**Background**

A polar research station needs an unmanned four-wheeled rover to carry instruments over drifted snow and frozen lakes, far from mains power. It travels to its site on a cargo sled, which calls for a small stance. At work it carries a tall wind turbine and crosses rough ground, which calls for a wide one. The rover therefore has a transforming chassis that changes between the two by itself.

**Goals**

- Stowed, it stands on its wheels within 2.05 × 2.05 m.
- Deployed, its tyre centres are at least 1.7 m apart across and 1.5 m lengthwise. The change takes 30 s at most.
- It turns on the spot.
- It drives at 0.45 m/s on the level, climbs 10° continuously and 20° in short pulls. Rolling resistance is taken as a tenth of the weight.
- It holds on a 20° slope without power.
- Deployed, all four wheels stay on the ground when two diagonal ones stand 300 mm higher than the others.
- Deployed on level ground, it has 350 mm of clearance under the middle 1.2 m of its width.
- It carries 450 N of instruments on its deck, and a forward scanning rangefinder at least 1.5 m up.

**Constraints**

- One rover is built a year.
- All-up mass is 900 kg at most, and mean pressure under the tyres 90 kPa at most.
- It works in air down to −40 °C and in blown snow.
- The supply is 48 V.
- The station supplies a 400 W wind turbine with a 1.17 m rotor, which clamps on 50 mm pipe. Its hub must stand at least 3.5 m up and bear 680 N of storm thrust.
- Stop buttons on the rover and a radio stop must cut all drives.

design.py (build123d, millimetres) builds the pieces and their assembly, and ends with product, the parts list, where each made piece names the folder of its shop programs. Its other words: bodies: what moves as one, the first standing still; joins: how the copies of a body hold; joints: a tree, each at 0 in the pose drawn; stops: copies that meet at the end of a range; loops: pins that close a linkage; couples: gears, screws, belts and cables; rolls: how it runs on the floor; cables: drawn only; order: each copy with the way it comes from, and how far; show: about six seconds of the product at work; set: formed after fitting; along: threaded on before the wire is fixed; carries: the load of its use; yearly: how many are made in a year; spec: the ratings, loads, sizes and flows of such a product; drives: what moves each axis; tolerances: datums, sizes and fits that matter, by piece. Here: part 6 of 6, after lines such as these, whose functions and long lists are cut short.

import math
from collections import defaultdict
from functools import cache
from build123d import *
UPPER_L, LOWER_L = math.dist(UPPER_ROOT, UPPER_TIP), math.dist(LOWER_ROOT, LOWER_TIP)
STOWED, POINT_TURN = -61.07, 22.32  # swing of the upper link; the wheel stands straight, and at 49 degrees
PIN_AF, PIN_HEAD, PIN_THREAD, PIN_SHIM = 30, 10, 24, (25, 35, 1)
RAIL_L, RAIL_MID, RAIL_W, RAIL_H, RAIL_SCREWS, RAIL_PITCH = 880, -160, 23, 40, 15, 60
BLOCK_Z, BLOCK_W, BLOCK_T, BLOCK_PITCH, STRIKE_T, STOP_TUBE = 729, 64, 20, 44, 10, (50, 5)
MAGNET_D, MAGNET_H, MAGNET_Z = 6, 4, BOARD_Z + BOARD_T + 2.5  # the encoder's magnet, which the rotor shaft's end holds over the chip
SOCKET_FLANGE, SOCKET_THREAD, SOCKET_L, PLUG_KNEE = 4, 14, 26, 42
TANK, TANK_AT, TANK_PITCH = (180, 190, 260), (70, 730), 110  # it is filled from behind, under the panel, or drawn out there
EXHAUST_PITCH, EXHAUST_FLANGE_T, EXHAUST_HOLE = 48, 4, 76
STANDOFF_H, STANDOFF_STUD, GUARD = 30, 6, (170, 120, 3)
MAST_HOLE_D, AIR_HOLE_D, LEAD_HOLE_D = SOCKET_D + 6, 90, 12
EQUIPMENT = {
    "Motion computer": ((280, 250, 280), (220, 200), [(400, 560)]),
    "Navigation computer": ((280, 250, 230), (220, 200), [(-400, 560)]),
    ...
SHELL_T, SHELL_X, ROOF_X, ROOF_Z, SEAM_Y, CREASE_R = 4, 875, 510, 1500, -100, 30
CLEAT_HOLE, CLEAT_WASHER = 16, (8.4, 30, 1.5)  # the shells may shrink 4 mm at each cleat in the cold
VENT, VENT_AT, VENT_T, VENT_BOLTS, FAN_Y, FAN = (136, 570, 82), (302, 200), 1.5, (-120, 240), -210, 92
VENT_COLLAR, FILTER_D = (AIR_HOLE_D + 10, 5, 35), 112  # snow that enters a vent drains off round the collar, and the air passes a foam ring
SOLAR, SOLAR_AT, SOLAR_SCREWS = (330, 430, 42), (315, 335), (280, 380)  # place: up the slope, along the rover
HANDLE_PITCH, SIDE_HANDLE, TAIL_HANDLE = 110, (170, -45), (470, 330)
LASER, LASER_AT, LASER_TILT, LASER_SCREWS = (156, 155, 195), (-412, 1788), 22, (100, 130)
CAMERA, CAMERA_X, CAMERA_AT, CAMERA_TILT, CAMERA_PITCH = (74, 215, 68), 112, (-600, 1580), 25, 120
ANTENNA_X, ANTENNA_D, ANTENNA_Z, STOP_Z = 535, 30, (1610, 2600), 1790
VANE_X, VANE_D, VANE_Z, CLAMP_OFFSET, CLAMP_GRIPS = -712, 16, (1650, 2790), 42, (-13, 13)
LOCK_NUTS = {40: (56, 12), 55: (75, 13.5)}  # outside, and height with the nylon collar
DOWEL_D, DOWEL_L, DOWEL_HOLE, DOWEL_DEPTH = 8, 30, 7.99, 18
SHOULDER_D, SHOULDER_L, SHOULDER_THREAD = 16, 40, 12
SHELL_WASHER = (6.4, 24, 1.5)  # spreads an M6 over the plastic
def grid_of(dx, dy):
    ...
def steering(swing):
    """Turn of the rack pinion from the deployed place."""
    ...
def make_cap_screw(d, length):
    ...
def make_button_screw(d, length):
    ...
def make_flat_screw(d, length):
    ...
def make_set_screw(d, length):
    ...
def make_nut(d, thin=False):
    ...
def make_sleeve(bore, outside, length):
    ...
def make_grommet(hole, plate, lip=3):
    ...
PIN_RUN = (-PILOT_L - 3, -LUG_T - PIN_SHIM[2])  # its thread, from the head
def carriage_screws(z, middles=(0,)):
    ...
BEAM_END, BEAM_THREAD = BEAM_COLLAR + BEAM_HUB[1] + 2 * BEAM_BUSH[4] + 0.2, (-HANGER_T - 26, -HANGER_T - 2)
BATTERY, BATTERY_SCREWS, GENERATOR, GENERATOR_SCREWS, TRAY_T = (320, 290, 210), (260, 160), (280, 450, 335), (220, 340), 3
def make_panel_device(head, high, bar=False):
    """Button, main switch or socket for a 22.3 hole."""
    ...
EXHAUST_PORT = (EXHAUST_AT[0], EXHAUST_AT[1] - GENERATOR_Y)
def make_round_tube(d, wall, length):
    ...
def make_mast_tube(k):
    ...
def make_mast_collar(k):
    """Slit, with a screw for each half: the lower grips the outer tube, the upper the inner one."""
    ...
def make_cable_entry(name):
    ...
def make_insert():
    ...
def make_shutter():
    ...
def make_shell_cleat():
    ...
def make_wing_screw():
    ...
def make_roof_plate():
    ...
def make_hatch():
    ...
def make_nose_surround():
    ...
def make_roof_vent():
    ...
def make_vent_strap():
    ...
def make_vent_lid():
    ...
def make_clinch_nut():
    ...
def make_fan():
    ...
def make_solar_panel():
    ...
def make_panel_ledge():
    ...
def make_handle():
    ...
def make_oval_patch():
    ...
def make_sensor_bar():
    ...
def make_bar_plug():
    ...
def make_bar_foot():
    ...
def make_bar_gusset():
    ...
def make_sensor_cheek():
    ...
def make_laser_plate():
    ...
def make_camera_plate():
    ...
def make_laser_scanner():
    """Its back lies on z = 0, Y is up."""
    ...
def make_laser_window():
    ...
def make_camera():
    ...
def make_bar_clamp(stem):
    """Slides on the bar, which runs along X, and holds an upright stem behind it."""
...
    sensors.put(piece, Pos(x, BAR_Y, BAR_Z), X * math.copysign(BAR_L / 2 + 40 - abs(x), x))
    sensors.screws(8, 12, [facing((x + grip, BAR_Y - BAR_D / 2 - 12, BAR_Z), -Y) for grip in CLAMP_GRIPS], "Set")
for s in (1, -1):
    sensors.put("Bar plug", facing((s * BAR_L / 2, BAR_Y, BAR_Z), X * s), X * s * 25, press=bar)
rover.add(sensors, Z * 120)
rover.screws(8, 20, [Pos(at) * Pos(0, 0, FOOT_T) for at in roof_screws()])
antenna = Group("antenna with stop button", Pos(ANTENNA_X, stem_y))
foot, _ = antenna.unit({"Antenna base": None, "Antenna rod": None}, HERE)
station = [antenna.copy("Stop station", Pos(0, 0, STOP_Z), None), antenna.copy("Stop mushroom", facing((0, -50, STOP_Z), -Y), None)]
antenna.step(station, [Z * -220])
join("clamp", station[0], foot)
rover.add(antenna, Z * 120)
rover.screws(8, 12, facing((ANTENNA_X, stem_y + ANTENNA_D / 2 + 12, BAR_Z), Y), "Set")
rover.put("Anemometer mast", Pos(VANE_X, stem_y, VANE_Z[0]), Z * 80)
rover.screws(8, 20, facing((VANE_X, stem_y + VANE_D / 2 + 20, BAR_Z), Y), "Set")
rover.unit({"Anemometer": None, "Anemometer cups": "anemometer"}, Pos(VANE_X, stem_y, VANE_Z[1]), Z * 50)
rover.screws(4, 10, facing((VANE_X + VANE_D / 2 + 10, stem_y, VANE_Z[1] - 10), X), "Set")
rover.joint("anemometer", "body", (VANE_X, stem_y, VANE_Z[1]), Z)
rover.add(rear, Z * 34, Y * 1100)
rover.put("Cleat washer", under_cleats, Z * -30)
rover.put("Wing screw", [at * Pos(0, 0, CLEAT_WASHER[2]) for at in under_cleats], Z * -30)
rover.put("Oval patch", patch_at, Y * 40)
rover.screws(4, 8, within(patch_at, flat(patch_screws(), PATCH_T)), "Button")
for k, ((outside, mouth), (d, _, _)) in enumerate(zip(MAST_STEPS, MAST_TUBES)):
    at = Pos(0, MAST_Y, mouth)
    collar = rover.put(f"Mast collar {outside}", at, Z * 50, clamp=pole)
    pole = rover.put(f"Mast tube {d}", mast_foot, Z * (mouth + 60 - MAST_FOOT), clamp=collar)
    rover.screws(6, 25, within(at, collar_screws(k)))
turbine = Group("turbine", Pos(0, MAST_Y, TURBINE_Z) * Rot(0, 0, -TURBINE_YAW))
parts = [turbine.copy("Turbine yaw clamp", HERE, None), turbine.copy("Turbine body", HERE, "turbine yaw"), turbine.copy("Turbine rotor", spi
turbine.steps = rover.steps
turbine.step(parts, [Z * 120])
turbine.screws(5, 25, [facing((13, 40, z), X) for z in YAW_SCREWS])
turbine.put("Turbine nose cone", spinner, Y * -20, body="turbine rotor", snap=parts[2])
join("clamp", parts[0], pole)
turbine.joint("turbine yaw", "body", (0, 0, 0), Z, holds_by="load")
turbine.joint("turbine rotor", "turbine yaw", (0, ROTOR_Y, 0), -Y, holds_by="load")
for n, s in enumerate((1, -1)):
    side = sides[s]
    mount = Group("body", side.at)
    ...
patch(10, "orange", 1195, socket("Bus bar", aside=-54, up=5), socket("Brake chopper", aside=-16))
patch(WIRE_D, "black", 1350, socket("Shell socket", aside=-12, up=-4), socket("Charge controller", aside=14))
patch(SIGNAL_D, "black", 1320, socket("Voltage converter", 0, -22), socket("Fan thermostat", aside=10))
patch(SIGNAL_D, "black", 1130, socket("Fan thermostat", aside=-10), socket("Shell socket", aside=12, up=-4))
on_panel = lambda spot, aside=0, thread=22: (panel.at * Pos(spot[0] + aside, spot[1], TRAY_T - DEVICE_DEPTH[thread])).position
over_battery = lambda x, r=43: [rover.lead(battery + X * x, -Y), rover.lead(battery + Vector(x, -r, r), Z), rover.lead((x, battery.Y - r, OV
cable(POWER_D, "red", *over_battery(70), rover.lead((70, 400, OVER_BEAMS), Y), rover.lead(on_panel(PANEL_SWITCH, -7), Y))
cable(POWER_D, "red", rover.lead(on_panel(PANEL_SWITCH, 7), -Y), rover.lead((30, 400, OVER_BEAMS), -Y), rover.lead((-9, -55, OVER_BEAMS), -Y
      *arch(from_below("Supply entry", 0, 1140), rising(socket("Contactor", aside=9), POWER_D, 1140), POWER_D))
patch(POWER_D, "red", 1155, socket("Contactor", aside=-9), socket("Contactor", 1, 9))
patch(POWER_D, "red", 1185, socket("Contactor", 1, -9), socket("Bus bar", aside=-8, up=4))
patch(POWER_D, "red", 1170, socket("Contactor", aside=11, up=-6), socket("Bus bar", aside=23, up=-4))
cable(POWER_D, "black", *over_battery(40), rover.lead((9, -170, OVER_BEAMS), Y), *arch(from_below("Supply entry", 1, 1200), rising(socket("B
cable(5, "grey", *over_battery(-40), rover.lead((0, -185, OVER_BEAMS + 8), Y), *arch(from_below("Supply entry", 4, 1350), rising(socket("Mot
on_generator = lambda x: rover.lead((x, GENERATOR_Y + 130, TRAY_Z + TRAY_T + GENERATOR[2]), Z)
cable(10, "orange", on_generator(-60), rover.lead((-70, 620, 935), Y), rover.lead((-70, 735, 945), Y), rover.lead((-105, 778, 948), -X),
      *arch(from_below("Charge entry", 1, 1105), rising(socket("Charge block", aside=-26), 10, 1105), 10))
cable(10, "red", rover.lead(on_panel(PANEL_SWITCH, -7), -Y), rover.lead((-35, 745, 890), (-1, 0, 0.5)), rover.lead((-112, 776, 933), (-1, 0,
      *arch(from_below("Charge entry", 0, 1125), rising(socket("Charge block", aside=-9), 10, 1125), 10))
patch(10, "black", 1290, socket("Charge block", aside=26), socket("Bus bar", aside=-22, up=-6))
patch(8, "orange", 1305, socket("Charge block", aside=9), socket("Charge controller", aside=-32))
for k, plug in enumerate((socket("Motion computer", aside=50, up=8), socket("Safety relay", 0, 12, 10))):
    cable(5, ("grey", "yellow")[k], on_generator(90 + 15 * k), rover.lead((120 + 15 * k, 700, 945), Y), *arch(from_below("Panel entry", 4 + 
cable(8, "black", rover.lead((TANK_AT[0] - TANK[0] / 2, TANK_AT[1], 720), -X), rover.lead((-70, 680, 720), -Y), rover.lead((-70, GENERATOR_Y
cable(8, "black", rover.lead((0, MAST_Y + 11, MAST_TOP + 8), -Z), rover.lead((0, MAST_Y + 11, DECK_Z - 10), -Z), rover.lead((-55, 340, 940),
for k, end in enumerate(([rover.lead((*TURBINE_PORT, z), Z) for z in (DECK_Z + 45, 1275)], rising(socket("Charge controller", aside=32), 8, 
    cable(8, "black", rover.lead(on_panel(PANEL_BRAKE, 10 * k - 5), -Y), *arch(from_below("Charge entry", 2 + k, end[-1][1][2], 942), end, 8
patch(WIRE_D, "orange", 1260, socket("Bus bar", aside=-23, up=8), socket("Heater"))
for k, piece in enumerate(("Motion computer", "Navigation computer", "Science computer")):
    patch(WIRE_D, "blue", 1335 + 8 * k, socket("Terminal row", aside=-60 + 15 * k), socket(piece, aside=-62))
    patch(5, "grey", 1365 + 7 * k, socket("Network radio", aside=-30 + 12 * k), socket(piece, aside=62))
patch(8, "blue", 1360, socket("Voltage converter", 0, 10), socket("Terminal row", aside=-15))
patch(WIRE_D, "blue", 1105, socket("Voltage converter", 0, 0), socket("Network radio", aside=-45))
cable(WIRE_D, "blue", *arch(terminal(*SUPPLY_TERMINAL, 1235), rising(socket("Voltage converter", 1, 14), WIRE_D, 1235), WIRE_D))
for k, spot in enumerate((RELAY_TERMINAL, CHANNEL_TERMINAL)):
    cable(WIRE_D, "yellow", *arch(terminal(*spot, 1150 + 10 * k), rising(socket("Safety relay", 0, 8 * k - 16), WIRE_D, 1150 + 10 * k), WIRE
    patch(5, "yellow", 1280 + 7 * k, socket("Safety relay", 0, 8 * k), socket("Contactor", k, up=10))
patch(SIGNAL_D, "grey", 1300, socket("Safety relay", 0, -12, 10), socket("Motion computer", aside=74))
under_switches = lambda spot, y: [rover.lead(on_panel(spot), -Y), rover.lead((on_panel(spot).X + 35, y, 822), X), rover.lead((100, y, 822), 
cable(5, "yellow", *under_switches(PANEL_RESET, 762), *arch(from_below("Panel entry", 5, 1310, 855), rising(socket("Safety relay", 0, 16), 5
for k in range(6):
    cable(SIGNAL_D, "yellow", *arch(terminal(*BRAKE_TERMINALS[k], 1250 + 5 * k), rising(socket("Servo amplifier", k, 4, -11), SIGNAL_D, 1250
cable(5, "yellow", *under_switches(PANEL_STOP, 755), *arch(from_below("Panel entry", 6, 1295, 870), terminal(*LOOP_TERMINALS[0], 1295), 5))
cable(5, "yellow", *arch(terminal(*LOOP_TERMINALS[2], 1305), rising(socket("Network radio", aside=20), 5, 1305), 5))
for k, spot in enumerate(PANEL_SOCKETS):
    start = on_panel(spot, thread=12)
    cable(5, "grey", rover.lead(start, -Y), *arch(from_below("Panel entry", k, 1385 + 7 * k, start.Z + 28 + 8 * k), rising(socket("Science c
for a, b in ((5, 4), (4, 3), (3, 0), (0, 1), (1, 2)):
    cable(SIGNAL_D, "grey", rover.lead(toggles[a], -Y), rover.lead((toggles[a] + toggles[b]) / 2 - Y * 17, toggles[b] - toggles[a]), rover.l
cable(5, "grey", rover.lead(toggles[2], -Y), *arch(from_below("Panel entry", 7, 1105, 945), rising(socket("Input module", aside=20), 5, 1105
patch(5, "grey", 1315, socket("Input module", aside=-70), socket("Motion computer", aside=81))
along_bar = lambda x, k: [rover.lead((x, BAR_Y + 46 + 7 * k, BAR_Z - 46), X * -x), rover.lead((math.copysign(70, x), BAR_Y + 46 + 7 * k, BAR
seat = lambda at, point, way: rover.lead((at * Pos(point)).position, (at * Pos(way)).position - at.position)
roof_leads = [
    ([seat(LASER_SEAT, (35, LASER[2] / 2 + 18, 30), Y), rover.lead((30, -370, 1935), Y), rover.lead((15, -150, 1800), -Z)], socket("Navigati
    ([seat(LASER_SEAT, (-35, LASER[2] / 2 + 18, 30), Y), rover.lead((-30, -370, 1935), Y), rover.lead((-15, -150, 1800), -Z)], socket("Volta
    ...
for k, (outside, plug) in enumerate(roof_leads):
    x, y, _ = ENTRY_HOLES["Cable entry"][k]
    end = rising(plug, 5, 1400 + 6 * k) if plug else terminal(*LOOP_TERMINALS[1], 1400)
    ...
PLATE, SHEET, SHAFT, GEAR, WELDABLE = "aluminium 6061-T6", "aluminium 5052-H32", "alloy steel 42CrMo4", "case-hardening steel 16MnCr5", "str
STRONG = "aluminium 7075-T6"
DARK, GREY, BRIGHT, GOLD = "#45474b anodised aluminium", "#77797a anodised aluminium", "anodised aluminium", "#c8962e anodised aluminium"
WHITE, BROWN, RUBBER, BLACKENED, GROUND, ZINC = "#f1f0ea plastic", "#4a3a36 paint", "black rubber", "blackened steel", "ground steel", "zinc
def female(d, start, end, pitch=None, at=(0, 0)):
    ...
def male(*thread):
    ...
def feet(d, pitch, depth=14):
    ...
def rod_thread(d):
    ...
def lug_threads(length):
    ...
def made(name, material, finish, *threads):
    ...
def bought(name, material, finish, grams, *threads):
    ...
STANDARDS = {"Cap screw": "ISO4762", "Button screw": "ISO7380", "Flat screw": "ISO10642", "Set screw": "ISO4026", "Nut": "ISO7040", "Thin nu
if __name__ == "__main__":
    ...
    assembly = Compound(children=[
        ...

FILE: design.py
        places["Cable entry"][0] * make_cable_entry("Cable entry"),  # Cable entry-1
        places["Roof plate"][0] * make_roof_plate(),  # Roof plate-1
        places["Hatch"][0] * make_hatch(),  # Hatch-1
        places["Nose surround"][0] * make_nose_surround(),  # Nose surround-1
        *[at * make_shell_cleat() for at in places["Shell cleat"]],  # Shell cleat
        *[at * make_wing_screw() for at in places["Wing screw"]],  # Wing screw
        *[at * make_sleeve(*CLEAT_WASHER) for at in places["Cleat washer"]],  # Cleat washer
        places["Mast grommet"][0] * make_grommet(MAST_HOLE_D, SHELL_T),  # Mast grommet-1
        *[at * make_roof_vent() for at in places["Roof vent"]],  # Roof vent
        *[at * make_vent_lid() for at in places["Vent lid"]],  # Vent lid
        *[at * make_clinch_nut() for at in places["Clinch nut"]],  # Clinch nut
        *[at * make_vent_strap() for at in places["Vent strap"]],  # Vent strap
        *[at * make_round_tube(*VENT_COLLAR) for at in places["Vent collar"]],  # Vent collar
        *[at * make_shutter() for at in places["Vent shutter"]],  # Vent shutter
        *[at * make_sleeve(AIR_HOLE_D, FILTER_D, VENT[2] - VENT_T - VENT_COLLAR[2]) for at in places["Vent filter"]],  # Vent filter
        *[at * make_sleeve(*SHELL_WASHER) for at in places["Shell washer"]],  # Shell washer
        *[at * make_sleeve(6.4, 12, VENT[2] - VENT_T) for at in places["Vent pillar"]],  # Vent pillar
        *[at * make_fan() for at in places["Fan"]],  # Fan
        *[at * make_solar_panel() for at in places["Solar panel"]],  # Solar panel
        *[at * make_panel_ledge() for at in places["Panel ledge"]],  # Panel ledge
        *[at * make_handle() for at in places["Handle"]],  # Handle
        places["Oval patch"][0] * make_oval_patch(),  # Oval patch-1
        *[at * make_insert() for at in places["Insert"]],  # Insert
        places["Sensor bar"][0] * make_sensor_bar(),  # Sensor bar-1
        *[at * make_sensor_cheek() for at in places["Sensor cheek"]],  # Sensor cheek
        places["Laser plate"][0] * make_laser_plate(),  # Laser plate-1
        places["Camera plate"][0] * make_camera_plate(),  # Camera plate-1
        *[at * make_bar_gusset() for at in places["Bar gusset"]],  # Bar gusset
        *[at * make_bar_foot() for at in places["Bar foot"]],  # Bar foot
        places["Antenna arm"][0] * make_gps_arm(),  # Antenna arm-1

        places["Ground plane"][0] * make_ground_plane(),  # Ground plane-1
        places["Antenna clamp"][0] * make_bar_clamp(ANTENNA_D),  # Antenna clamp-1
        places["Anemometer clamp"][0] * make_bar_clamp(VANE_D),  # Anemometer clamp-1
        places["Anemometer mast"][0] * make_anemometer_mast(),  # Anemometer mast-1
        places["Mast tube 60"][0] * make_mast_tube(0),  # Mast tube 60-1
        places["Mast tube 55"][0] * make_mast_tube(1),  # Mast tube 55-1
        places["Mast tube 50"][0] * make_mast_tube(2),  # Mast tube 50-1
        places["Mast collar 70"][0] * make_mast_collar(0),  # Mast collar 70-1
        places["Mast collar 60"][0] * make_mast_collar(1),  # Mast collar 60-1
        places["Mast collar 55"][0] * make_mast_collar(2),  # Mast collar 55-1
        *[at * make_bar_plug() for at in places["Bar plug"]],  # Bar plug
        places["Satellite antenna"][0] * make_gps_antenna(),  # Satellite antenna-1
        places["Laser scanner"][0] * make_laser_scanner(),  # Laser scanner-1
        places["Laser window"][0] * make_laser_window(),  # Laser window-1
        *[at * make_camera() for at in places["Camera"]],  # Camera
        places["Antenna base"][0] * make_antenna_base(),  # Antenna base-1
        places["Antenna rod"][0] * make_antenna_rod(),  # Antenna rod-1
        places["Stop station"][0] * make_stop_station(),  # Stop station-1
        places["Stop mushroom"][0] * make_stop_mushroom(),  # Stop mushroom-1
        places["Anemometer"][0] * make_anemometer(),  # Anemometer-1
        places["Anemometer cups"][0] * make_anemometer_cups(),  # Anemometer cups-1
        places["Turbine yaw clamp"][0] * make_yaw_clamp(),  # Turbine yaw clamp-1
        places["Turbine body"][0] * make_turbine_body(),  # Turbine body-1
        places["Turbine rotor"][0] * make_turbine_rotor(),  # Turbine rotor-1
        places["Turbine nose cone"][0] * make_nose_cone(),  # Turbine nose cone-1
        places["Turbine socket"][0] * make_panel_device(30, 26),  # Turbine socket-1
        *[at * make_button_screw(4, 6) for at in places["Button screw M4x6"]],  # Button screw M4x6
        *[at * make_button_screw(4, 8) for at in places["Button screw M4x8"]],  # Button screw M4x8
        *[at * make_button_screw(4, 12) for at in places["Button screw M4x12"]],  # Button screw M4x12
        *[at * make_button_screw(5, 12) for at in places["Button screw M5x12"]],  # Button screw M5x12
        *[at * make_button_screw(6, 12) for at in places["Button screw M6x12"]],  # Button screw M6x12
        *[at * make_button_screw(6, 14) for at in places["Button screw M6x14"]],  # Button screw M6x14
        *[at * make_button_screw(6, 16) for at in places["Button screw M6x16"]],  # Button screw M6x16
        *[at * make_button_screw(8, 20) for at in places["Button screw M8x20"]],  # Button screw M8x20
        *[at * make_cap_screw(3, 8) for at in places["Cap screw M3x8"]],  # Cap screw M3x8
        *[at * make_cap_screw(3, 10) for at in places["Cap screw M3x10"]],  # Cap screw M3x10
        *[at * make_cap_screw(3, 14) for at in places["Cap screw M3x14"]],  # Cap screw M3x14
        *[at * make_cap_screw(4, 10) for at in places["Cap screw M4x10"]],  # Cap screw M4x10
        *[at * make_cap_screw(4, 45) for at in places["Cap screw M4x45"]],  # Cap screw M4x45
        *[at * make_cap_screw(5, 8) for at in places["Cap screw M5x8"]],  # Cap screw M5x8
        *[at * make_cap_screw(5, 14) for at in places["Cap screw M5x14"]],  # Cap screw M5x14
        *[at * make_cap_screw(5, 16) for at in places["Cap screw M5x16"]],  # Cap screw M5x16
        *[at * make_cap_screw(5, 25) for at in places["Cap screw M5x25"]],  # Cap screw M5x25
        *[at * make_cap_screw(5, 55) for at in places["Cap screw M5x55"]],  # Cap screw M5x55
        *[at * make_cap_screw(5, 65) for at in places["Cap screw M5x65"]],  # Cap screw M5x65
        *[at * make_cap_screw(5, 75) for at in places["Cap screw M5x75"]],  # Cap screw M5x75
        *[at * make_cap_screw(5, 100) for at in places["Cap screw M5x100"]],  # Cap screw M5x100
        *[at * make_cap_screw(6, 16) for at in places["Cap screw M6x16"]],  # Cap screw M6x16
        *[at * make_cap_screw(6, 20) for at in places["Cap screw M6x20"]],  # Cap screw M6x20
        *[at * make_cap_screw(6, 25) for at in places["Cap screw M6x25"]],  # Cap screw M6x25
        *[at * make_cap_screw(6, 30) for at in places["Cap screw M6x30"]],  # Cap screw M6x30
        *[at * make_cap_screw(6, 45) for at in places["Cap screw M6x45"]],  # Cap screw M6x45
        *[at * make_cap_screw(6, 100) for at in places["Cap screw M6x100"]],  # Cap screw M6x100
        *[at * make_cap_screw(8, 16) for at in places["Cap screw M8x16"]],  # Cap screw M8x16
        *[at * make_cap_screw(8, 20) for at in places["Cap screw M8x20"]],  # Cap screw M8x20
        *[at * make_cap_screw(8, 25) for at in places["Cap screw M8x25"]],  # Cap screw M8x25
        *[at * make_cap_screw(8, 30) for at in places["Cap screw M8x30"]],  # Cap screw M8x30
        *[at * make_cap_screw(8, 45) for at in places["Cap screw M8x45"]],  # Cap screw M8x45
        *[at * make_cap_screw(8, 60) for at in places["Cap screw M8x60"]],  # Cap screw M8x60
        *[at * make_cap_screw(8, 70) for at in places["Cap screw M8x70"]],  # Cap screw M8x70
        *[at * make_cap_screw(10, 25) for at in places["Cap screw M10x25"]],  # Cap screw M10x25
        *[at * make_cap_screw(10, 30) for at in places["Cap screw M10x30"]],  # Cap screw M10x30
        *[at * make_cap_screw(10, 35) for at in places["Cap screw M10x35"]],  # Cap screw M10x35
        *[at * make_cap_screw(10, 45) for at in places["Cap screw M10x45"]],  # Cap screw M10x45
        *[at * make_cap_screw(10, 50) for at in places["Cap screw M10x50"]],  # Cap screw M10x50
        *[at * make_cap_screw(12, 55) for at in places["Cap screw M12x55"]],  # Cap screw M12x55
        *[at * make_flat_screw(6, 75) for at in places["Flat screw M6x75"]],  # Flat screw M6x75
        places["Set screw M4x10"][0] * make_set_screw(4, 10),  # Set screw M4x10-1
        *[at * make_set_screw(8, 12) for at in places["Set screw M8x12"]],  # Set screw M8x12
        places["Set screw M8x20"][0] * make_set_screw(8, 20),  # Set screw M8x20-1
        *[at * make_nut(6) for at in places["Nut M6"]],  # Nut M6
        *[at * make_nut(8) for at in places["Nut M8"]],  # Nut M8
        *[at * make_nut(12) for at in places["Nut M12"]],  # Nut M12
        *[at * make_nut(16) for at in places["Nut M16"]],  # Nut M16
        *[at * make_nut(12, True) for at in places["Thin nut M12"]],  # Thin nut M12
        *[at * make_nut(16, True) for at in places["Thin nut M16"]],  # Thin nut M16
    ])

product = {
    "name": "Four-wheeled polar rover with transforming chassis",
    "yearly": 1,
    "pieces": {
        # drive units
        "Output housing": made("Output housing", PLATE, BRIGHT),
        "Output shaft": made("Output shaft", SHAFT, BLACKENED),
        "Bearing spacer": made("Bearing spacer", "steel C45", BLACKENED),
        "Seal sleeve": made("Seal sleeve", GEAR, GROUND),
        "Wheel pinion": made("Wheel pinion", GEAR, BLACKENED),
        "Steering pinion": made("Steering pinion", GEAR, BLACKENED),
        "Motor housing": made("Motor housing", PLATE, BRIGHT),
        "Rotor shaft": made("Rotor shaft", SHAFT, BLACKENED),
        "End bell": made("End bell", "steel C45", BLACKENED),
        "Drive cover": made("Drive cover", PLATE, DARK),
        "Encoder board": made("Encoder board", "FR4", "green plastic"),
        "Circular spline 100": bought("strain wave reducer size 32, low-temperature cup set, ratio 100, 137 N m", "alloy steel", GROUND, 445),
        "Flexspline 100": bought("strain wave reducer size 32, low-temperature cup set, ratio 100, 137 N m", "alloy steel", GROUND, 178),
        "Wave generator 100": bought("strain wave reducer size 32, low-temperature cup set, ratio 100, 137 N m", "bearing steel", GROUND, 267),
        "Circular spline 150": bought("strain wave reducer size 32, low-temperature cup set, ratio 150, 137 N m", "alloy steel", GROUND, 445),
        "Flexspline 150": bought("strain wave reducer size 32, low-temperature cup set, ratio 150, 137 N m", "alloy steel", GROUND, 178),
        "Wave generator 150": bought("strain wave reducer size 32, low-temperature cup set, ratio 150, 137 N m", "bearing steel", GROUND, 267),
        "Motor stator": bought("frameless torque motor 85 x 23, bore 51, 48 V, 2.4 N m, Hall sensors", "electrical steel with copper windings", GROUND, 461),
        "Motor rotor": bought("frameless torque motor 85 x 23, bore 51, 48 V, 2.4 N m, Hall sensors", "steel with magnets", "nickel", 191),
        "Brake": bought("spring-applied brake 4 N m, 24 V 20 W, bore 14, 87 x 36.3", "steel", BLACKENED, 820),
        "Brake disc": bought("spring-applied brake 4 N m, 24 V 20 W, bore 14, 87 x 36.3", "friction lining on steel", "brown plastic", 80),
        "Encoder magnet": {"bought": f"MAGNET {MAGNET_D}x{MAGNET_H}"},
        "Board spacer": bought("spacer sleeve 3.2 x 6 x 7", "aluminium", BRIGHT, 0.4),
        "Washer 4.5x20": bought("shaft end washer 4.5 x 20 x 2", "zinc steel", "zinc steel", 5),
        "Washer 6.6x34": bought("shaft end washer 6.6 x 34 x 3", "zinc steel", "zinc steel", 21),
        "Drive socket": bought("keyed hybrid socket M20 x 1.5, 3 x 40 A and 14 signal contacts, IP67", "brass", "nickel", 60, male(20, 0, -6, 1.5), male(25, SOCKET_THREAD, SOCKET_FLANGE, 1.5)),
        "Drive plug": bought("keyed hybrid plug with a swivelling 90 degree outlet, coupling ring M25 x 1.5, 3 x 40 A and 14 signal contacts, for 12 mm cable, IP67", "brass", "nickel", 140, female(25, SOCKET_FLANGE, SOCKET_THREAD, 1.5)),
        "Cover seal": {"bought": "ORING 113x2"},
        "Bonded seal M5": bought("bonded seal 5.7 x 10 x 1", "zinc steel with NBR lip", ZINC, 0.3),
        "Angled gland": bought("swivel elbow gland M20 x 1.5, 90 degrees, for 12 mm cable, IP68", "brass", "nickel", 85, male(20, 0, -6, 1.5)),
        "Key 5x5x14": bought("parallel key DIN6885 A 5 x 5 x 14", "steel C45", GROUND, 3),
        "Key 14x9x40": bought("parallel key DIN6885 A 14 x 9 x 40", "steel C45", GROUND, 37),
        "Bearing 6003 outer ring": bought("deep groove ball bearing 6003-2Z, clearance C4, low-temperature grease, 17 x 35 x 10", "bearing steel", GROUND, 26),
        "Bearing 6003 inner ring": bought("deep groove ball bearing 6003-2Z, clearance C4, low-temperature grease, 17 x 35 x 10", "bearing steel", GROUND, 13),
        "Bearing 22205 outer ring": bought("sealed spherical roller bearing 22205-2RS, clearance C4, 25 x 52 x 23, 44 kN static", "bearing steel", GROUND, 185),
        "Bearing 22205 inner ring": bought("sealed spherical roller bearing 22205-2RS, clearance C4, 25 x 52 x 23, 44 kN static", "bearing steel", GROUND, 75),
        "Bearing NUP206 outer ring": bought("cylindrical roller bearing NUP206, clearance C4, 30 x 62 x 16", "bearing steel", GROUND, 145),
        "Bearing NUP206 inner ring": bought("cylindrical roller bearing NUP206, clearance C4, 30 x 62 x 16", "bearing steel", GROUND, 85),
        "Bearing 32203 outer ring": bought("taper roller bearing 32203, 17 x 40 x 17.25", "bearing steel", GROUND, 35),
        "Bearing 32203 inner ring": bought("taper roller bearing 32203, 17 x 40 x 17.25", "bearing steel", GROUND, 70),
        "Bearing 30208 outer ring": bought("taper roller bearing 30208, 40 x 80 x 19.75", "bearing steel", GROUND, 135),
        "Bearing 30208 inner ring": bought("taper roller bearing 30208, 40 x 80 x 19.75", "bearing steel", GROUND, 285),
        "Bearing 30211 outer ring": bought("taper roller bearing 30211, 55 x 100 x 22.75", "bearing steel", GROUND, 230),
        "Bearing 30211 inner ring": bought("taper roller bearing 30211, 55 x 100 x 22.75", "bearing steel", GROUND, 480),
        "Shaft seal 22": bought("rotary shaft seal 22 x 40 x 7 with dust lip, low-temperature NBR", "rubber NBR", RUBBER, 8),
        "Shaft seal 40": bought("rotary shaft seal 40 x 62 x 7, low-temperature NBR", "rubber NBR", RUBBER, 18),
        "Shaft seal 80": bought("rotary shaft seal 80 x 100 x 10, low-temperature NBR", "rubber NBR", RUBBER, 42),
        # wheels
        "Axle root": made("Axle root", WELDABLE, BLACKENED),
        "Axle tube": made("Axle tube", WELDABLE, BLACKENED),
        "Axle tip": made("Axle tip", WELDABLE, BLACKENED),
        "Inner hub": made("Inner hub", PLATE, DARK),
        "Hub ring": made("Hub ring", PLATE, BRIGHT),
        "Drive bracket": made("Drive bracket", STRONG, BRIGHT),
        "Drive steady": made("Drive steady", PLATE, BRIGHT),
        "Wheel gear": made("Wheel gear", GEAR, BLACKENED),
        "Lock nut M40": bought("slotted bearing nut GUK M40 x 1.5, with nylon locking collar", "zinc steel", ZINC, 85, female(40, 0, LOCK_NUTS[40][1], 1.5)),
        "Disc spring": bought("disc spring 70 x 40.5 x 4, 5.6 free, EN 16983", "spring steel 51CrV4", BLACKENED, 80),
        "Drum": made("Drum", SHEET, DARK),
        "Drum disc": made("Drum disc", PLATE, DARK),
        "Drum ring": made("Drum ring", PLATE, DARK),
        "Valve boss": made("Valve boss", PLATE, DARK),
        "Tyre valve": bought("screw-in tyre valve M10 x 1, with sealing washer and cap", "brass", "nickel", 14, male(10, 0, -10, 1)),
        "Inner hub seal": {"bought": "ORING 245x2"},
        "Outer hub seal": {"bought": "ORING 358x2"},
        "Screw seal": {"bought": "ORING 6x1.5"},
        "Window seal": bought("ring of closed-cell EPDM sponge cord 268 x 3", "foam", RUBBER, 3),
        "Outer hub": made("Outer hub", PLATE, DARK),
        "Hub window": made("Hub window", "PC", "clear"),
        "Hub cap": made("Hub cap", PLATE, GOLD),
        "Tyre": bought("studded tubeless winter tyre 30 x 13.5-16, on a 406 bead seat", "rubber", RUBBER, 21000),
        "Bead lock": bought("bead lock insert for a 16 inch two-piece rim, 338 between the flanges", "rubber", RUBBER, 1900),
        "Rim seal": {"bought": "ORING 380x2"},
        "Rim flange": made("Rim flange", PLATE, DARK),
        "Bead ring": made("Bead ring", PLATE, DARK),
        "Ring spacer": made("Ring spacer", PLATE, GREY),
        "Outer ring": made("Outer ring", PLATE, BRIGHT),
        "Ring cleat": made("Ring cleat", PLATE, BRIGHT),
        "Inner ring": made("Inner ring", PLATE, BRIGHT),
        "Axle socket": bought("keyed push-in hybrid socket with square flange 32, holes 24, 3 x 40 A and 14 signal contacts, IP67", "brass", "nickel", 70),
        "Cable elbow": bought("keyed push-in hybrid plug in a flanged housing, 90 degrees, insert floating 0.5 mm and 2 degrees, 3 x 40 A and 14 signal contacts, for 12 mm cable, IP67", "PA6", "black plastic", 130),
        # linkage
        "Upper link": made("Upper link", STRONG, DARK, *lug_threads(UPPER_L)),
        "Lower link": made("Lower link", PLATE, DARK, *lug_threads(LOWER_L)),
        "Root post": made("Root post", PLATE, BRIGHT),
        "Tip post": made("Tip post", PLATE, BRIGHT),
        "Stop post": made("Stop post", PLATE, BRIGHT),
        "Hinge pin": made("Hinge pin", SHAFT, ZINC, male(PIN_THREAD, *PIN_RUN)),
        "Rod pin": made("Rod pin", SHAFT, ZINC, male(PIN_THREAD, *PIN_RUN)),
        "Pin shim": bought("shim ring 25 x 35 x 1, steel, DIN 988", "steel", GROUND, 3.7),
        "Output spine": made("Output spine", PLATE, DARK),
        "Horned spine": made("Horned spine", PLATE, DARK),
        "Output arm": made("Output arm", PLATE, DARK),
        "Pushrod": made("Pushrod", WELDABLE, ZINC),
        "Shoulder screw": bought("shoulder screw 16 x 40, M12, ISO 7379, 12.9", "alloy steel 12.9", ZINC, 108, male(SHOULDER_THREAD, -4, -18)),
        "Cable clip": bought("cushioned P-clip 16, for M5", "stainless steel 304", RUBBER, 9),
        "Rod end M16": bought("maintenance-free ball rod end, stud M16, 23.2 kN", "zinc steel", ZINC, 132, rod_thread(16)),
        "Rod end ball M16": bought("maintenance-free ball rod end, stud M16, 23.2 kN", "bearing steel", "chrome", 53),
        "Rod end M12": bought("maintenance-free ball rod end, stud M12, 14 kN", "zinc steel", ZINC, 70, rod_thread(12)),
        "Rod end ball M12": bought("maintenance-free ball rod end, stud M12, 14 kN", "bearing steel", "chrome", 22),
        # bogies and steering
        "Bogie web": made("Bogie web", PLATE, DARK),
        "Bogie end": made("Bogie end", PLATE, DARK),
        "Opposite bogie end": made("Opposite bogie end", PLATE, DARK),
        "Bogie flange": made("Bogie flange", PLATE, DARK),
        "Outrigger brace": made("Outrigger brace", SHEET, DARK),
        "Steering bulkhead": made("Steering bulkhead", PLATE, DARK),
        "Outrigger cheek": made("Outrigger cheek", PLATE, DARK),
        "Outrigger top": made("Outrigger top", PLATE, DARK),
        "Outrigger end": made("Outrigger end", PLATE, BRIGHT),
        "Gear case": made("Gear case", "PA12", "#45474b plastic"),
        "V-ring": bought("V-ring seal, free bore 29, stretched onto a 33 shaft, low-temperature NBR", "rubber NBR", RUBBER, 2),
        "Steering gear": made("Steering gear", GEAR, BLACKENED),
        "Rack pinion": made("Rack pinion", GEAR, BLACKENED),
        "Pinion cap": made("Pinion cap", PLATE, BRIGHT),
        "Gear spacer": bought("supporting ring 25 x 33 x 2", "steel", GROUND, 6),
        "Loom grommet": bought("rubber grommet for a 70 hole in 10 mm", "rubber EPDM", RUBBER, 16),
        "Rack": made("Rack", "steel C45", BLACKENED),
        "Slide bracket": made("Slide bracket", PLATE, BRIGHT),
        "Rack guide": made("Rack guide", "phosphor bronze", "bronze"),
        "Rack cover": made("Rack cover", SHEET, DARK),
        "Cover pillar": bought("spacer sleeve 5.3 x 10 x 40", "aluminium", BRIGHT, 6),
        "Rail": bought("black-chromed profile rail 25, 880 long, with two long carriages with seals and scrapers, 32.7 kN and 560 N m each", "bearing steel", BLACKENED, 2820),
        "Rail carriage": bought("black-chromed profile rail 25, 880 long, with two long carriages with seals and scrapers, 32.7 kN and 560 N m each", "bearing steel", BLACKENED, 690, *[female(6, RAIL_H, RAIL_H - 8, at=at[:2]) for at in carriage_screws(0)]),
        "Rail bumper": bought("polyurethane bumper 24 x 30, for M6", "TPU", RUBBER, 14),
        "Limit switch": bought("flat inductive proximity switch 24 V, range 4 mm", "PBT-GF30", "yellow plastic", 12),
        "Steering angle sensor": bought("magnetic multi-turn angle sensor 24 V, touchless", "PBT-GF30", "black plastic", 35),
        "Pivot cartridge": made("Pivot cartridge", PLATE, BRIGHT),
        "Pivot shaft": made("Pivot shaft", SHAFT, BLACKENED),
        "Pivot sleeve": made("Pivot sleeve", GEAR, GROUND),
        "Lock nut M55": bought("slotted bearing nut GUK M55 x 2, with nylon locking collar", "zinc steel", ZINC, 170, female(55, 0, LOCK_NUTS[55][1], 2)),
        "Averaging beam": made("Averaging beam", PLATE, BRIGHT),
        "Beam hub": made("Beam hub", PLATE, BRIGHT),
        "Beam pin": made("Beam pin", SHAFT, ZINC, male(16, *BEAM_THREAD[::-1])),
        "Averaging rod": made("Averaging rod", "stainless steel 303", "stainless steel"),
        "Beam bush": bought("PTFE-lined flanged bush 20 x 23 x 21.5, flange 30", "mild steel strip with sintered bronze and PTFE lining", "tin-plated steel", 19.6),
        "Washer M16": {"bought": "ISO7089 M16"},
        "Rod spacer": bought("rod end spacer 12 x 17 x 7", "stainless steel 304", "stainless steel", 6),
        "Bogie buffer": bought("polyurethane buffer 63 x 25, 90 Shore A, 20 kN, stud M12", "TPU", RUBBER, 170, male(12, 0, 2 - BLOCK_T)),
        "Stop block": made("Stop block", PLATE, DARK),
        "Dowel": {"bought": f"ISO2338 {DOWEL_D}x{DOWEL_L}"},
        # body
        "Top rail": made("Top rail", PLATE, DARK),
        "Keel rail": made("Keel rail", PLATE, DARK),
        "Diagonal": made("Diagonal", PLATE, DARK),
        "Cross tube": made("Cross tube", PLATE, DARK),
        "Frame post": made("Frame post", PLATE, DARK),
        "Tail post": made("Tail post", PLATE, DARK),
        "Side plate": made("Side plate", PLATE, DARK),
        "Pivot bulkhead": made("Pivot bulkhead", PLATE, DARK),
        "Stop beam": made("Stop beam", PLATE, DARK),
        "Strike plate": made("Strike plate", PLATE, DARK),
        "Nose side": made("Nose side", PLATE, DARK),
        "Nose plate": made("Nose plate", PLATE, DARK),
        "Beam hanger": made("Beam hanger", PLATE, DARK),
        "Battery shelf": made("Battery shelf", SHEET, DARK),
        "Generator tray": made("Generator tray", SHEET, DARK),
        "Nose badge": made("Nose badge", PLATE, BRIGHT),
        "Control panel": made("Control panel", SHEET, BRIGHT),
        "Battery": bought("sealed LiFePO4 battery pack 48 V 60 Ah, IP67, with protection circuit, CAN status output, thermistor, heater and 125 A fuse", "steel case", "black paint", 29000, *feet(8, BATTERY_SCREWS)),
        "Generator": bought("built-in petrol inverter generator 2 kW with 48 V 40 A charger output, electric remote start, run-enable input, fuel pump and flanged silencer outlet", "steel and plastic", "#8c1c18 plastic", 24000,
                            *feet(8, GENERATOR_SCREWS), *[female(6, 0, 16, at=(EXHAUST_PORT[0] + x, EXHAUST_PORT[1])) for x, _ in grid_of(EXHAUST_PITCH, 0)]),
        "Fuel tank": bought("portable petrol tank 7.5 l, with vented cap, hose and dry-break coupling, two M8 inserts", "HDPE", "#8c1c18 plastic", 1300, *feet(8, (TANK_PITCH, 0), 20)),
        "Exhaust pipe": made("Exhaust pipe", "stainless steel 304", "stainless steel"),
        "Exhaust flange": made("Exhaust flange", "stainless steel 304", "stainless steel"),
        "Brake resistor": bought("aluminium-clad brake resistor 4.7 ohm 600 W, IP65, with thermal cut-out", "aluminium case", BRIGHT, 1300),
        "Lead grommet": bought("push-in rubber cable bush for a 14 hole in 12 mm", "rubber EPDM", RUBBER, 2),
        "Panel stop button": bought("emergency stop button 22 mm, two break contacts, 24 V 6 A", "PA6", "red plastic", 60, male(22, 0, -14, 1.5)),
        "Reset button": bought("sealed push button 22 mm, one make contact, 24 V", "PA6", "black plastic", 35, male(22, 0, -14, 1.5)),
        "Main switch": bought("battery main switch 22 mm, 48 V 150 A", "PA6", "black plastic", 110, male(22, 0, -14, 1.5)),
        "Turbine brake switch": bought("turbine stop switch 22 mm, 50 A: parts the turbine from its load and shorts it", "PA6", "red plastic", 90, male(22, 0, -14, 1.5)),
        "Panel socket": bought("sealed M12 data socket for a 12 mm hole, with cap", "brass", "nickel", 22, male(12, 0, -10, 1)),
        "Toggle switch": bought("sealed toggle switch for a 12 mm hole, one make contact, 24 V 5 A", "brass and PA6", "black plastic", 24, male(12, 11 - TRAY_T, -TRAY_T, 1)),

        "Crush sleeve M6": bought("spacer sleeve 6.4 x 9 x 27", "stainless steel 304", "stainless steel", 7),
        "Crush sleeve M8": bought("spacer sleeve 8.4 x 12 x 27", "stainless steel 304", "stainless steel", 12),
        "Panel nut": bought("panel nut M22 x 1.5", "brass", "nickel", 9, female(22, 0, 5, 1.5)),
        "Small panel nut": bought("panel nut M12 x 1", "brass", "nickel", 2, female(12, 0, 3, 1)),
        # deck and electronics
        "Deck": made("Deck", SHEET, GREY),
        "Deck bearer": made("Deck bearer", PLATE, GREY),
        "Mast base": made("Mast base", PLATE, GREY),
        "Mast socket": made("Mast socket", PLATE, GREY),
        "Mast gusset": made("Mast gusset", PLATE, GREY),
        "Roof post": made("Roof post", PLATE, GREY),
        "Roof post cap": made("Roof post cap", PLATE, GREY),
        "Stop board": made("Stop board", "FR4", "green plastic"),
        "Standoff": bought("hexagon standoff M3 x 30, male and female", "brass", "nickel", 6, male(3, 0, -STANDOFF_STUD), female(3, STANDOFF_H, STANDOFF_H - 7)),
        "Board guard": made("Board guard", "PC", "clear"),
        "Loom entry": bought("split cable entry for three 12 mm and three 3.5 mm cables, for a 50 hole in 4 mm, IP66", "rubber EPDM", RUBBER, 28),
        "Supply entry": bought("split cable entry for two 14 mm, two 8 mm and one 5 mm cable, for a 50 hole in 4 mm, IP66", "rubber EPDM", RUBBER, 28),
        "Panel entry": bought("split cable entry for nine 5 mm cables, for a 50 hole in 4 mm, IP66", "rubber EPDM", RUBBER, 32),
        "Charge entry": bought("split cable entry for two 10 mm and two 8 mm cables, for a 50 hole in 4 mm, IP66", "rubber EPDM", RUBBER, 30),
        "Motion computer": bought("real-time motion computer 24 V 80 W in a nine-slot card cage, with tilt sensor and compass", "aluminium case", BRIGHT, 5000, *feet(5, EQUIPMENT["Motion computer"][1])),
        "Cage cards": bought("real-time motion computer 24 V 80 W in a nine-slot card cage, with tilt sensor and compass", "FR4 and aluminium", "#23272b paint", 4000),
        "Navigation computer": bought("rugged computer 24 V 60 W, with satellite receiver", "aluminium case", BRIGHT, 7000, *feet(5, EQUIPMENT["Navigation computer"][1])),
        "Science computer": bought("rugged computer 24 V 60 W, with two guarded fans", "aluminium case", BRIGHT, 6700, *feet(5, EQUIPMENT["Science computer"][1])),
        "Case fan": bought("rugged computer 24 V 60 W, with two guarded fans", "PBT-GF30", "black plastic", 150),
        "Servo amplifier": bought("brushless servo amplifier 48 V, 20 A continuous, 40 A peak, with brake switch", "aluminium case", "#1d4f91 paint", 900, *feet(5, EQUIPMENT["Servo amplifier"][1])),
        "Voltage converter": bought("DC converter 48 V to 24 V, 480 W", "aluminium case", "black paint", 1100, *feet(5, EQUIPMENT["Voltage converter"][1])),
        "Charge controller": bought("solar and wind charge controller 48 V 20 A, with boosting solar input", "aluminium case", "black paint", 1000, *feet(5, EQUIPMENT["Charge controller"][1])),
        "Network radio": bought("network switch with radio modem and two-channel radio stop, 24 V 15 W", "aluminium case", "light grey paint", 800, *feet(5, EQUIPMENT["Network radio"][1])),
        "Contactor": bought("sealed contactor 48 V 200 A with mirror contact and precharge, coil 24 V", "PA6 case", "black plastic", 430, *feet(5, EQUIPMENT["Contactor"][1])),
        "Safety relay": bought("two-channel emergency stop relay 24 V, monitored reset and feedback loop, four force-guided outputs 6 A, in a closed box", "PA6 case", "yellow plastic", 420, *feet(5, EQUIPMENT["Safety relay"][1])),
        "Bus bar": bought("fused distribution block 48 V 200 A, seven switched and three standing ways, with cover", "PA6 case", "black plastic", 750, *feet(5, EQUIPMENT["Bus bar"][1])),
        "Heater": bought("fan heater 48 V 500 W with thermostat and thermal fuse", "PA6 case", "black plastic", 800, *feet(5, EQUIPMENT["Heater"][1])),
        "Brake chopper": bought("shunt regulator for a 48 V bus, switches at 60 V, 30 A", "aluminium case", "#1d4f91 paint", 450, *feet(5, EQUIPMENT["Brake chopper"][1])),
        "Charge block": bought("row of 14 finger-safe plug-in terminals 48 V 80 A, three of them fused", "PA6 case", "#e8601c plastic", 520, *feet(5, EQUIPMENT["Charge block"][1])),
        "Terminal row": bought("row of 14 finger-safe plug-in terminals 24 V 20 A, with fused ways", "PA6 case", "#e8601c plastic", 420, *feet(5, EQUIPMENT["Terminal row"][1])),
        "Input module": bought("CAN input module 24 V 2 W, 16 inputs", "PA6 case", "#6f7f4a plastic", 280, *feet(5, EQUIPMENT["Input module"][1])),
        "Fan thermostat": bought("enclosure thermostat 24 V 5 A, closes above 30 C", "PA6 case", "light grey plastic", 50, *feet(5, EQUIPMENT["Fan thermostat"][1])),
        "Shell socket": bought("latching eight-pole socket 60 V 10 A in a surface housing, with its plug", "PA6 case", "black plastic", 110, *feet(5, EQUIPMENT["Shell socket"][1])),
        # shell
        "Front shell": made("Front shell", "ASA", WHITE),
        "Rear shell": made("Rear shell", "ASA", WHITE),
        "Front edge trim": bought("self-adhesive edge strip 28 x 2", "rubber EPDM", "#9a9da0 plastic", 200),
        "Rear edge trim": bought("self-adhesive edge strip 28 x 2", "rubber EPDM", "#9a9da0 plastic", 240),
        "Seam strip": bought("sealing strip 29 x 2, self-adhesive along one edge", "rubber EPDM", "#9a9da0 plastic", 160),
        "Rivet": {**bought("blind rivet 3.2 x 10, dome, aluminium, grip 5 to 7", "aluminium AlMg3.5", "aluminium", 0.47), "set": True},
        "Front rim seal": bought("self-adhesive closed-cell EPDM sponge strip 7.5 x 6", "foam", RUBBER, 20),
        "Rear rim seal": bought("self-adhesive closed-cell EPDM sponge strip 7.5 x 6", "foam", RUBBER, 22),
        "Cable entry": bought("split cable entry for eight 5 mm cables, for a 50 hole in 4 mm, IP66", "rubber EPDM", RUBBER, 32),
        "Roof plate": made("Roof plate", SHEET, DARK),
        "Hatch": made("Hatch", SHEET, "#f1f0ea paint"),
        "Nose surround": made("Nose surround", SHEET, "#9a9da0 paint"),
        "Shell cleat": made("Shell cleat", PLATE, BRIGHT),
        "Wing screw": bought("wing screw DIN316 M8 x 20", "stainless steel 304", "stainless steel", 36, male(8, 0, -20)),
        "Cleat washer": bought("penny washer 8.4 x 30 x 1.5", "stainless steel", "stainless steel", 8),
        "Mast grommet": bought("rubber grommet for a 76 hole in 4 mm", "rubber EPDM", RUBBER, 12),
        "Roof vent": made("Roof vent", SHEET, BROWN),
        "Vent lid": made("Vent lid", SHEET, BROWN),
        "Clinch nut": bought("self-clinching nut M4 for a 5.4 hole in 1.5 mm sheet", "stainless steel", "stainless steel", 0.7, female(4, 1.4, -2)),
        "Vent strap": bought("self-adhesive strip 18 x 1.5", "rubber EPDM", RUBBER, 10),
        "Vent collar": made("Vent collar", PLATE, BRIGHT),
        "Vent shutter": bought("sprung back-draught shutter for a 90 duct", "ABS", "light grey plastic", 35),
        "Vent filter": bought("ring of open-cell filter foam, 90 x 112 x 45.5", "foam", RUBBER, 5),
        "Shell washer": bought("large washer 6.4 x 24 x 1.5", "stainless steel", "stainless steel", 5),
        "Vent pillar": bought("spacer sleeve 6.4 x 12 x 80.5", "aluminium", BRIGHT, 18),
        "Fan": bought("sealed fan 92 x 25, IP68, 24 V 3 W", "PBT-GF30", "black plastic", 95, *[female(4, 0, -25, at=at) for at in grid_of(FAN - 9.5, FAN - 9.5)]),
        "Solar panel": bought("framed solar panel 18 V 20 W, 430 x 330", "glass in an aluminium frame", "#1b1c22 paint", 2200, *feet(6, SOLAR_SCREWS)),
        "Panel ledge": made("Panel ledge", PLATE, BRIGHT),
        "Handle": bought("bow handle 110, M6", "aluminium", "black paint", 35, *feet(6, (HANDLE_PITCH, 0))),
        "Oval patch": made("Oval patch", "plywood", "#c8a878 paint"),
        "Insert": {"bought": "INSERT M4x4"},
        # sensors and masts
        "Sensor bar": made("Sensor bar", PLATE, BRIGHT),
        "Sensor cheek": made("Sensor cheek", PLATE, BRIGHT),
        "Laser plate": made("Laser plate", PLATE, BRIGHT),
        "Camera plate": made("Camera plate", PLATE, BRIGHT),
        "Bar gusset": made("Bar gusset", PLATE, BRIGHT),
        "Bar foot": made("Bar foot", PLATE, BRIGHT),
        "Antenna arm": made("Antenna arm", PLATE, BRIGHT),
        "Ground plane": made("Ground plane", PLATE, BRIGHT),
        "Antenna clamp": made("Antenna clamp", PLATE, BRIGHT),
        "Anemometer clamp": made("Anemometer clamp", PLATE, BRIGHT),
        "Anemometer mast": made("Anemometer mast", PLATE, BRIGHT),
        "Mast tube 60": made("Mast tube 60", PLATE, BRIGHT),
        "Mast tube 55": made("Mast tube 55", PLATE, BRIGHT),
        "Mast tube 50": made("Mast tube 50", PLATE, BRIGHT),
        "Mast collar 70": made("Mast collar 70", PLATE, BRIGHT),
        "Mast collar 60": made("Mast collar 60", PLATE, BRIGHT),
        "Mast collar 55": made("Mast collar 55", PLATE, BRIGHT),
        "Bar plug": bought("ribbed plug for round tube 40 x 3", "HDPE", "light grey plastic", 6),
        "Satellite antenna": bought("satellite positioning antenna, 144 dome", "ASA", WHITE, 380, *feet(5, (90, 0), 12)),
        "Laser scanner": bought("scanning laser rangefinder 24 V 20 W, 180 degrees", "aluminium case", "#1f8fd6 paint", 4200, *feet(8, LASER_SCREWS)),
        "Laser window": bought("scanning laser rangefinder 24 V 20 W, 180 degrees", "PC", "black plastic", 300),
        "Camera": bought("camera 24 V 5 W in a heated housing", "aluminium case", "white paint", 1100, *[female(6, 0, -12, at=at) for at in grid_of(0, CAMERA_PITCH)]),
        "Antenna base": bought("collinear radio antenna 990 long, with 30 mm base", "aluminium", BRIGHT, 260),
        "Antenna rod": bought("collinear radio antenna 990 long, with 30 mm base", "glass fibre", "black plastic", 320),
        "Stop station": bought("emergency stop station, two break contacts, 24 V 6 A, with pole clamp", "PC", "black plastic", 130),
        "Stop mushroom": bought("emergency stop station, two break contacts, 24 V 6 A, with pole clamp", "PC", "red plastic", 30),
        "Anemometer": bought("cup anemometer with reed switch, for a 16 mm mast", "PC", "black plastic", 80, {**female(4, 0, 0), "from": [17, 0, -10], "to": [VANE_D / 2, 0, -10]}),
        "Anemometer cups": bought("cup anemometer with reed switch, for a 16 mm mast", "PC", "black plastic", 60),
        "Turbine yaw clamp": bought("wind turbine 48 V 400 W, three blades, rotor 1170, with slip ring and regulator, for 50 mm pipe", "cast aluminium", "light grey paint", 600, *[{**female(5, 0, 0), "from": [-1, 40, z], "to": [-13, 40, z]} for z in YAW_SCREWS]),
        "Turbine body": bought("wind turbine 48 V 400 W, three blades, rotor 1170, with slip ring and regulator, for 50 mm pipe", "cast aluminium", "light grey paint", 4300),
        "Turbine rotor": bought("wind turbine 48 V 400 W, three blades, rotor 1170, with slip ring and regulator, for 50 mm pipe", "PP-GF30", "black plastic", 1000),
        "Turbine nose cone": bought("wind turbine 48 V 400 W, three blades, rotor 1170, with slip ring and regulator, for 50 mm pipe", "ABS", "chrome", 80),
        "Turbine socket": bought("sealed power socket 22 mm with its plug, two poles, 25 A; the plug shorts itself when it is drawn", "brass", "nickel", 80, male(22, 0, -14, 1.5)),
        # Cap screws are of class 12.9, coated with zinc flake; every screw without a lock nut takes thread locker
        **{name: {"bought": f"{STANDARDS[kind]} {size}", "finish": ZINC if kind == "Cap screw" else "stainless steel"} for name in places for kind, size in [name.rsplit(" ", 1) if " " in name else (name, "")] if kind in STANDARDS},
    },
    "bodies": dict(bodies),
    "joins": joins,
    "joints": joints,
    "stops": stops,
    "loops": loops,
    "couples": couples,
    "drives": drives,
    "rolls": {"along": [0, -1, 0], "wheels": tyres},
    # 48 V: battery (60 Ah, 125 A fuse), with two heavy cores and a status lead that tells the motion computer when it is full or too cold to charge.
    #   Battery plus > main switch > two contactors in series > bus bar > 40 A fuses to six servo amplifiers (20 A, wheels 40 A peak); the black core leads from the bus bar back to battery minus.
    #   The brake chopper hangs beside the amplifiers. Above 60 V it turns their braking power into its two resistors: 1.5 kW at most, 1.2 kW for any length of time.
    #   A heavy red core from the first contactor's input feeds the bus bar's standing ways: two converters (fuses 15 A) and heater (fuse 15 A). The main switch thus parts every load from every source.
    #   The charge block joins the battery's side of the main switch by its red core (fuse 63 A) and battery minus by its black one. On it hang the generator (40 A, fuse 50 A) and the charge controller (fuse 20 A).
    #   Turbine (8 A) > socket under the deck > brake switch on the panel > charge controller. Two solar panels in series (boosted, 1 A) > shell socket > charge controller. Every other cable holds both its leads.
    #   The motion computer starts the generator, which runs only while the safety relay holds its run-enable contact: any stop button, or the main switch, stops the engine.
    # 24 V: two converters, 20 A each > terminal row (fuses 5 A) > three computers; network radio, laser, cameras (through their data cable), stop board (fuse 7.5 A) > safety relay; thermostat > shell socket > two fans.
    # Each motor, its Hall sensors, encoder board (5 V from the amplifier, RS-422 back on screened pairs) and brake (24 V, 0.83 A) hang on one red hybrid loom from their amplifier.
    #   The loom plugs into the axle or the steering drive; its other end is crimped once it is laid. For towing, 24 V on an axle socket's brake pins frees that wheel.
    # Stop loop, 24 V, two channels: the stop board puts rear button, antenna button and radio stop in series with the safety relay's inputs.
    #   The relay's outputs feed the contactors' coils, the left brake switches (2.5 A), the right ones (2.5 A) and the generator's run-enable. Opening either channel cuts the drives and lets the brakes close; the computers stay on.
    #   They start again only on the reset button, and only if both contactors' mirror contacts have closed. The relay reports to the motion computer.
    # Motion computer: amplifiers (CAN), limit switches, steering angle sensors, and the input module (CAN and 24 V in one cable), which reads the panel's six toggles: each enables one drive.
    #   Navigation computer: laser, cameras, satellite antenna. Science computer: anemometer, rear sockets.
    "cables": cables,
    "order": rover.steps,
    "show": [
        {"move": {"roll": 1200, "turbine rotor": 720, "turbine yaw": 25, "anemometer": 540}, "seconds": 1.6},
        {"move": {"left steering": steering(POINT_TURN), "right steering": steering(POINT_TURN)}, "seconds": 1.2},
        {"move": {"left steering": steering(STOWED), "right steering": steering(STOWED), "turbine rotor": 1440}, "seconds": 2},
        {"move": {"left steering": 0, "right steering": 0}, "seconds": 1.2},
    ],
    "carries": [{"on": ["Deck-1"], "newtons": 450}, {"on": ["Turbine yaw clamp-1"], "newtons": 680, "way": [0, 1, 0]}],  # instruments on the deck, and the turbine's thrust in a storm
    "tolerances": {"together": [["Bogie web", "Bogie end"], ["Bogie web", "Opposite bogie end"]]},  # each end plate's two dowel holes are reamed through the web, with its screws tight
    "spec": {"grams": 725000, "volts": 48, "hot": {"Heater-1": 70}},
}
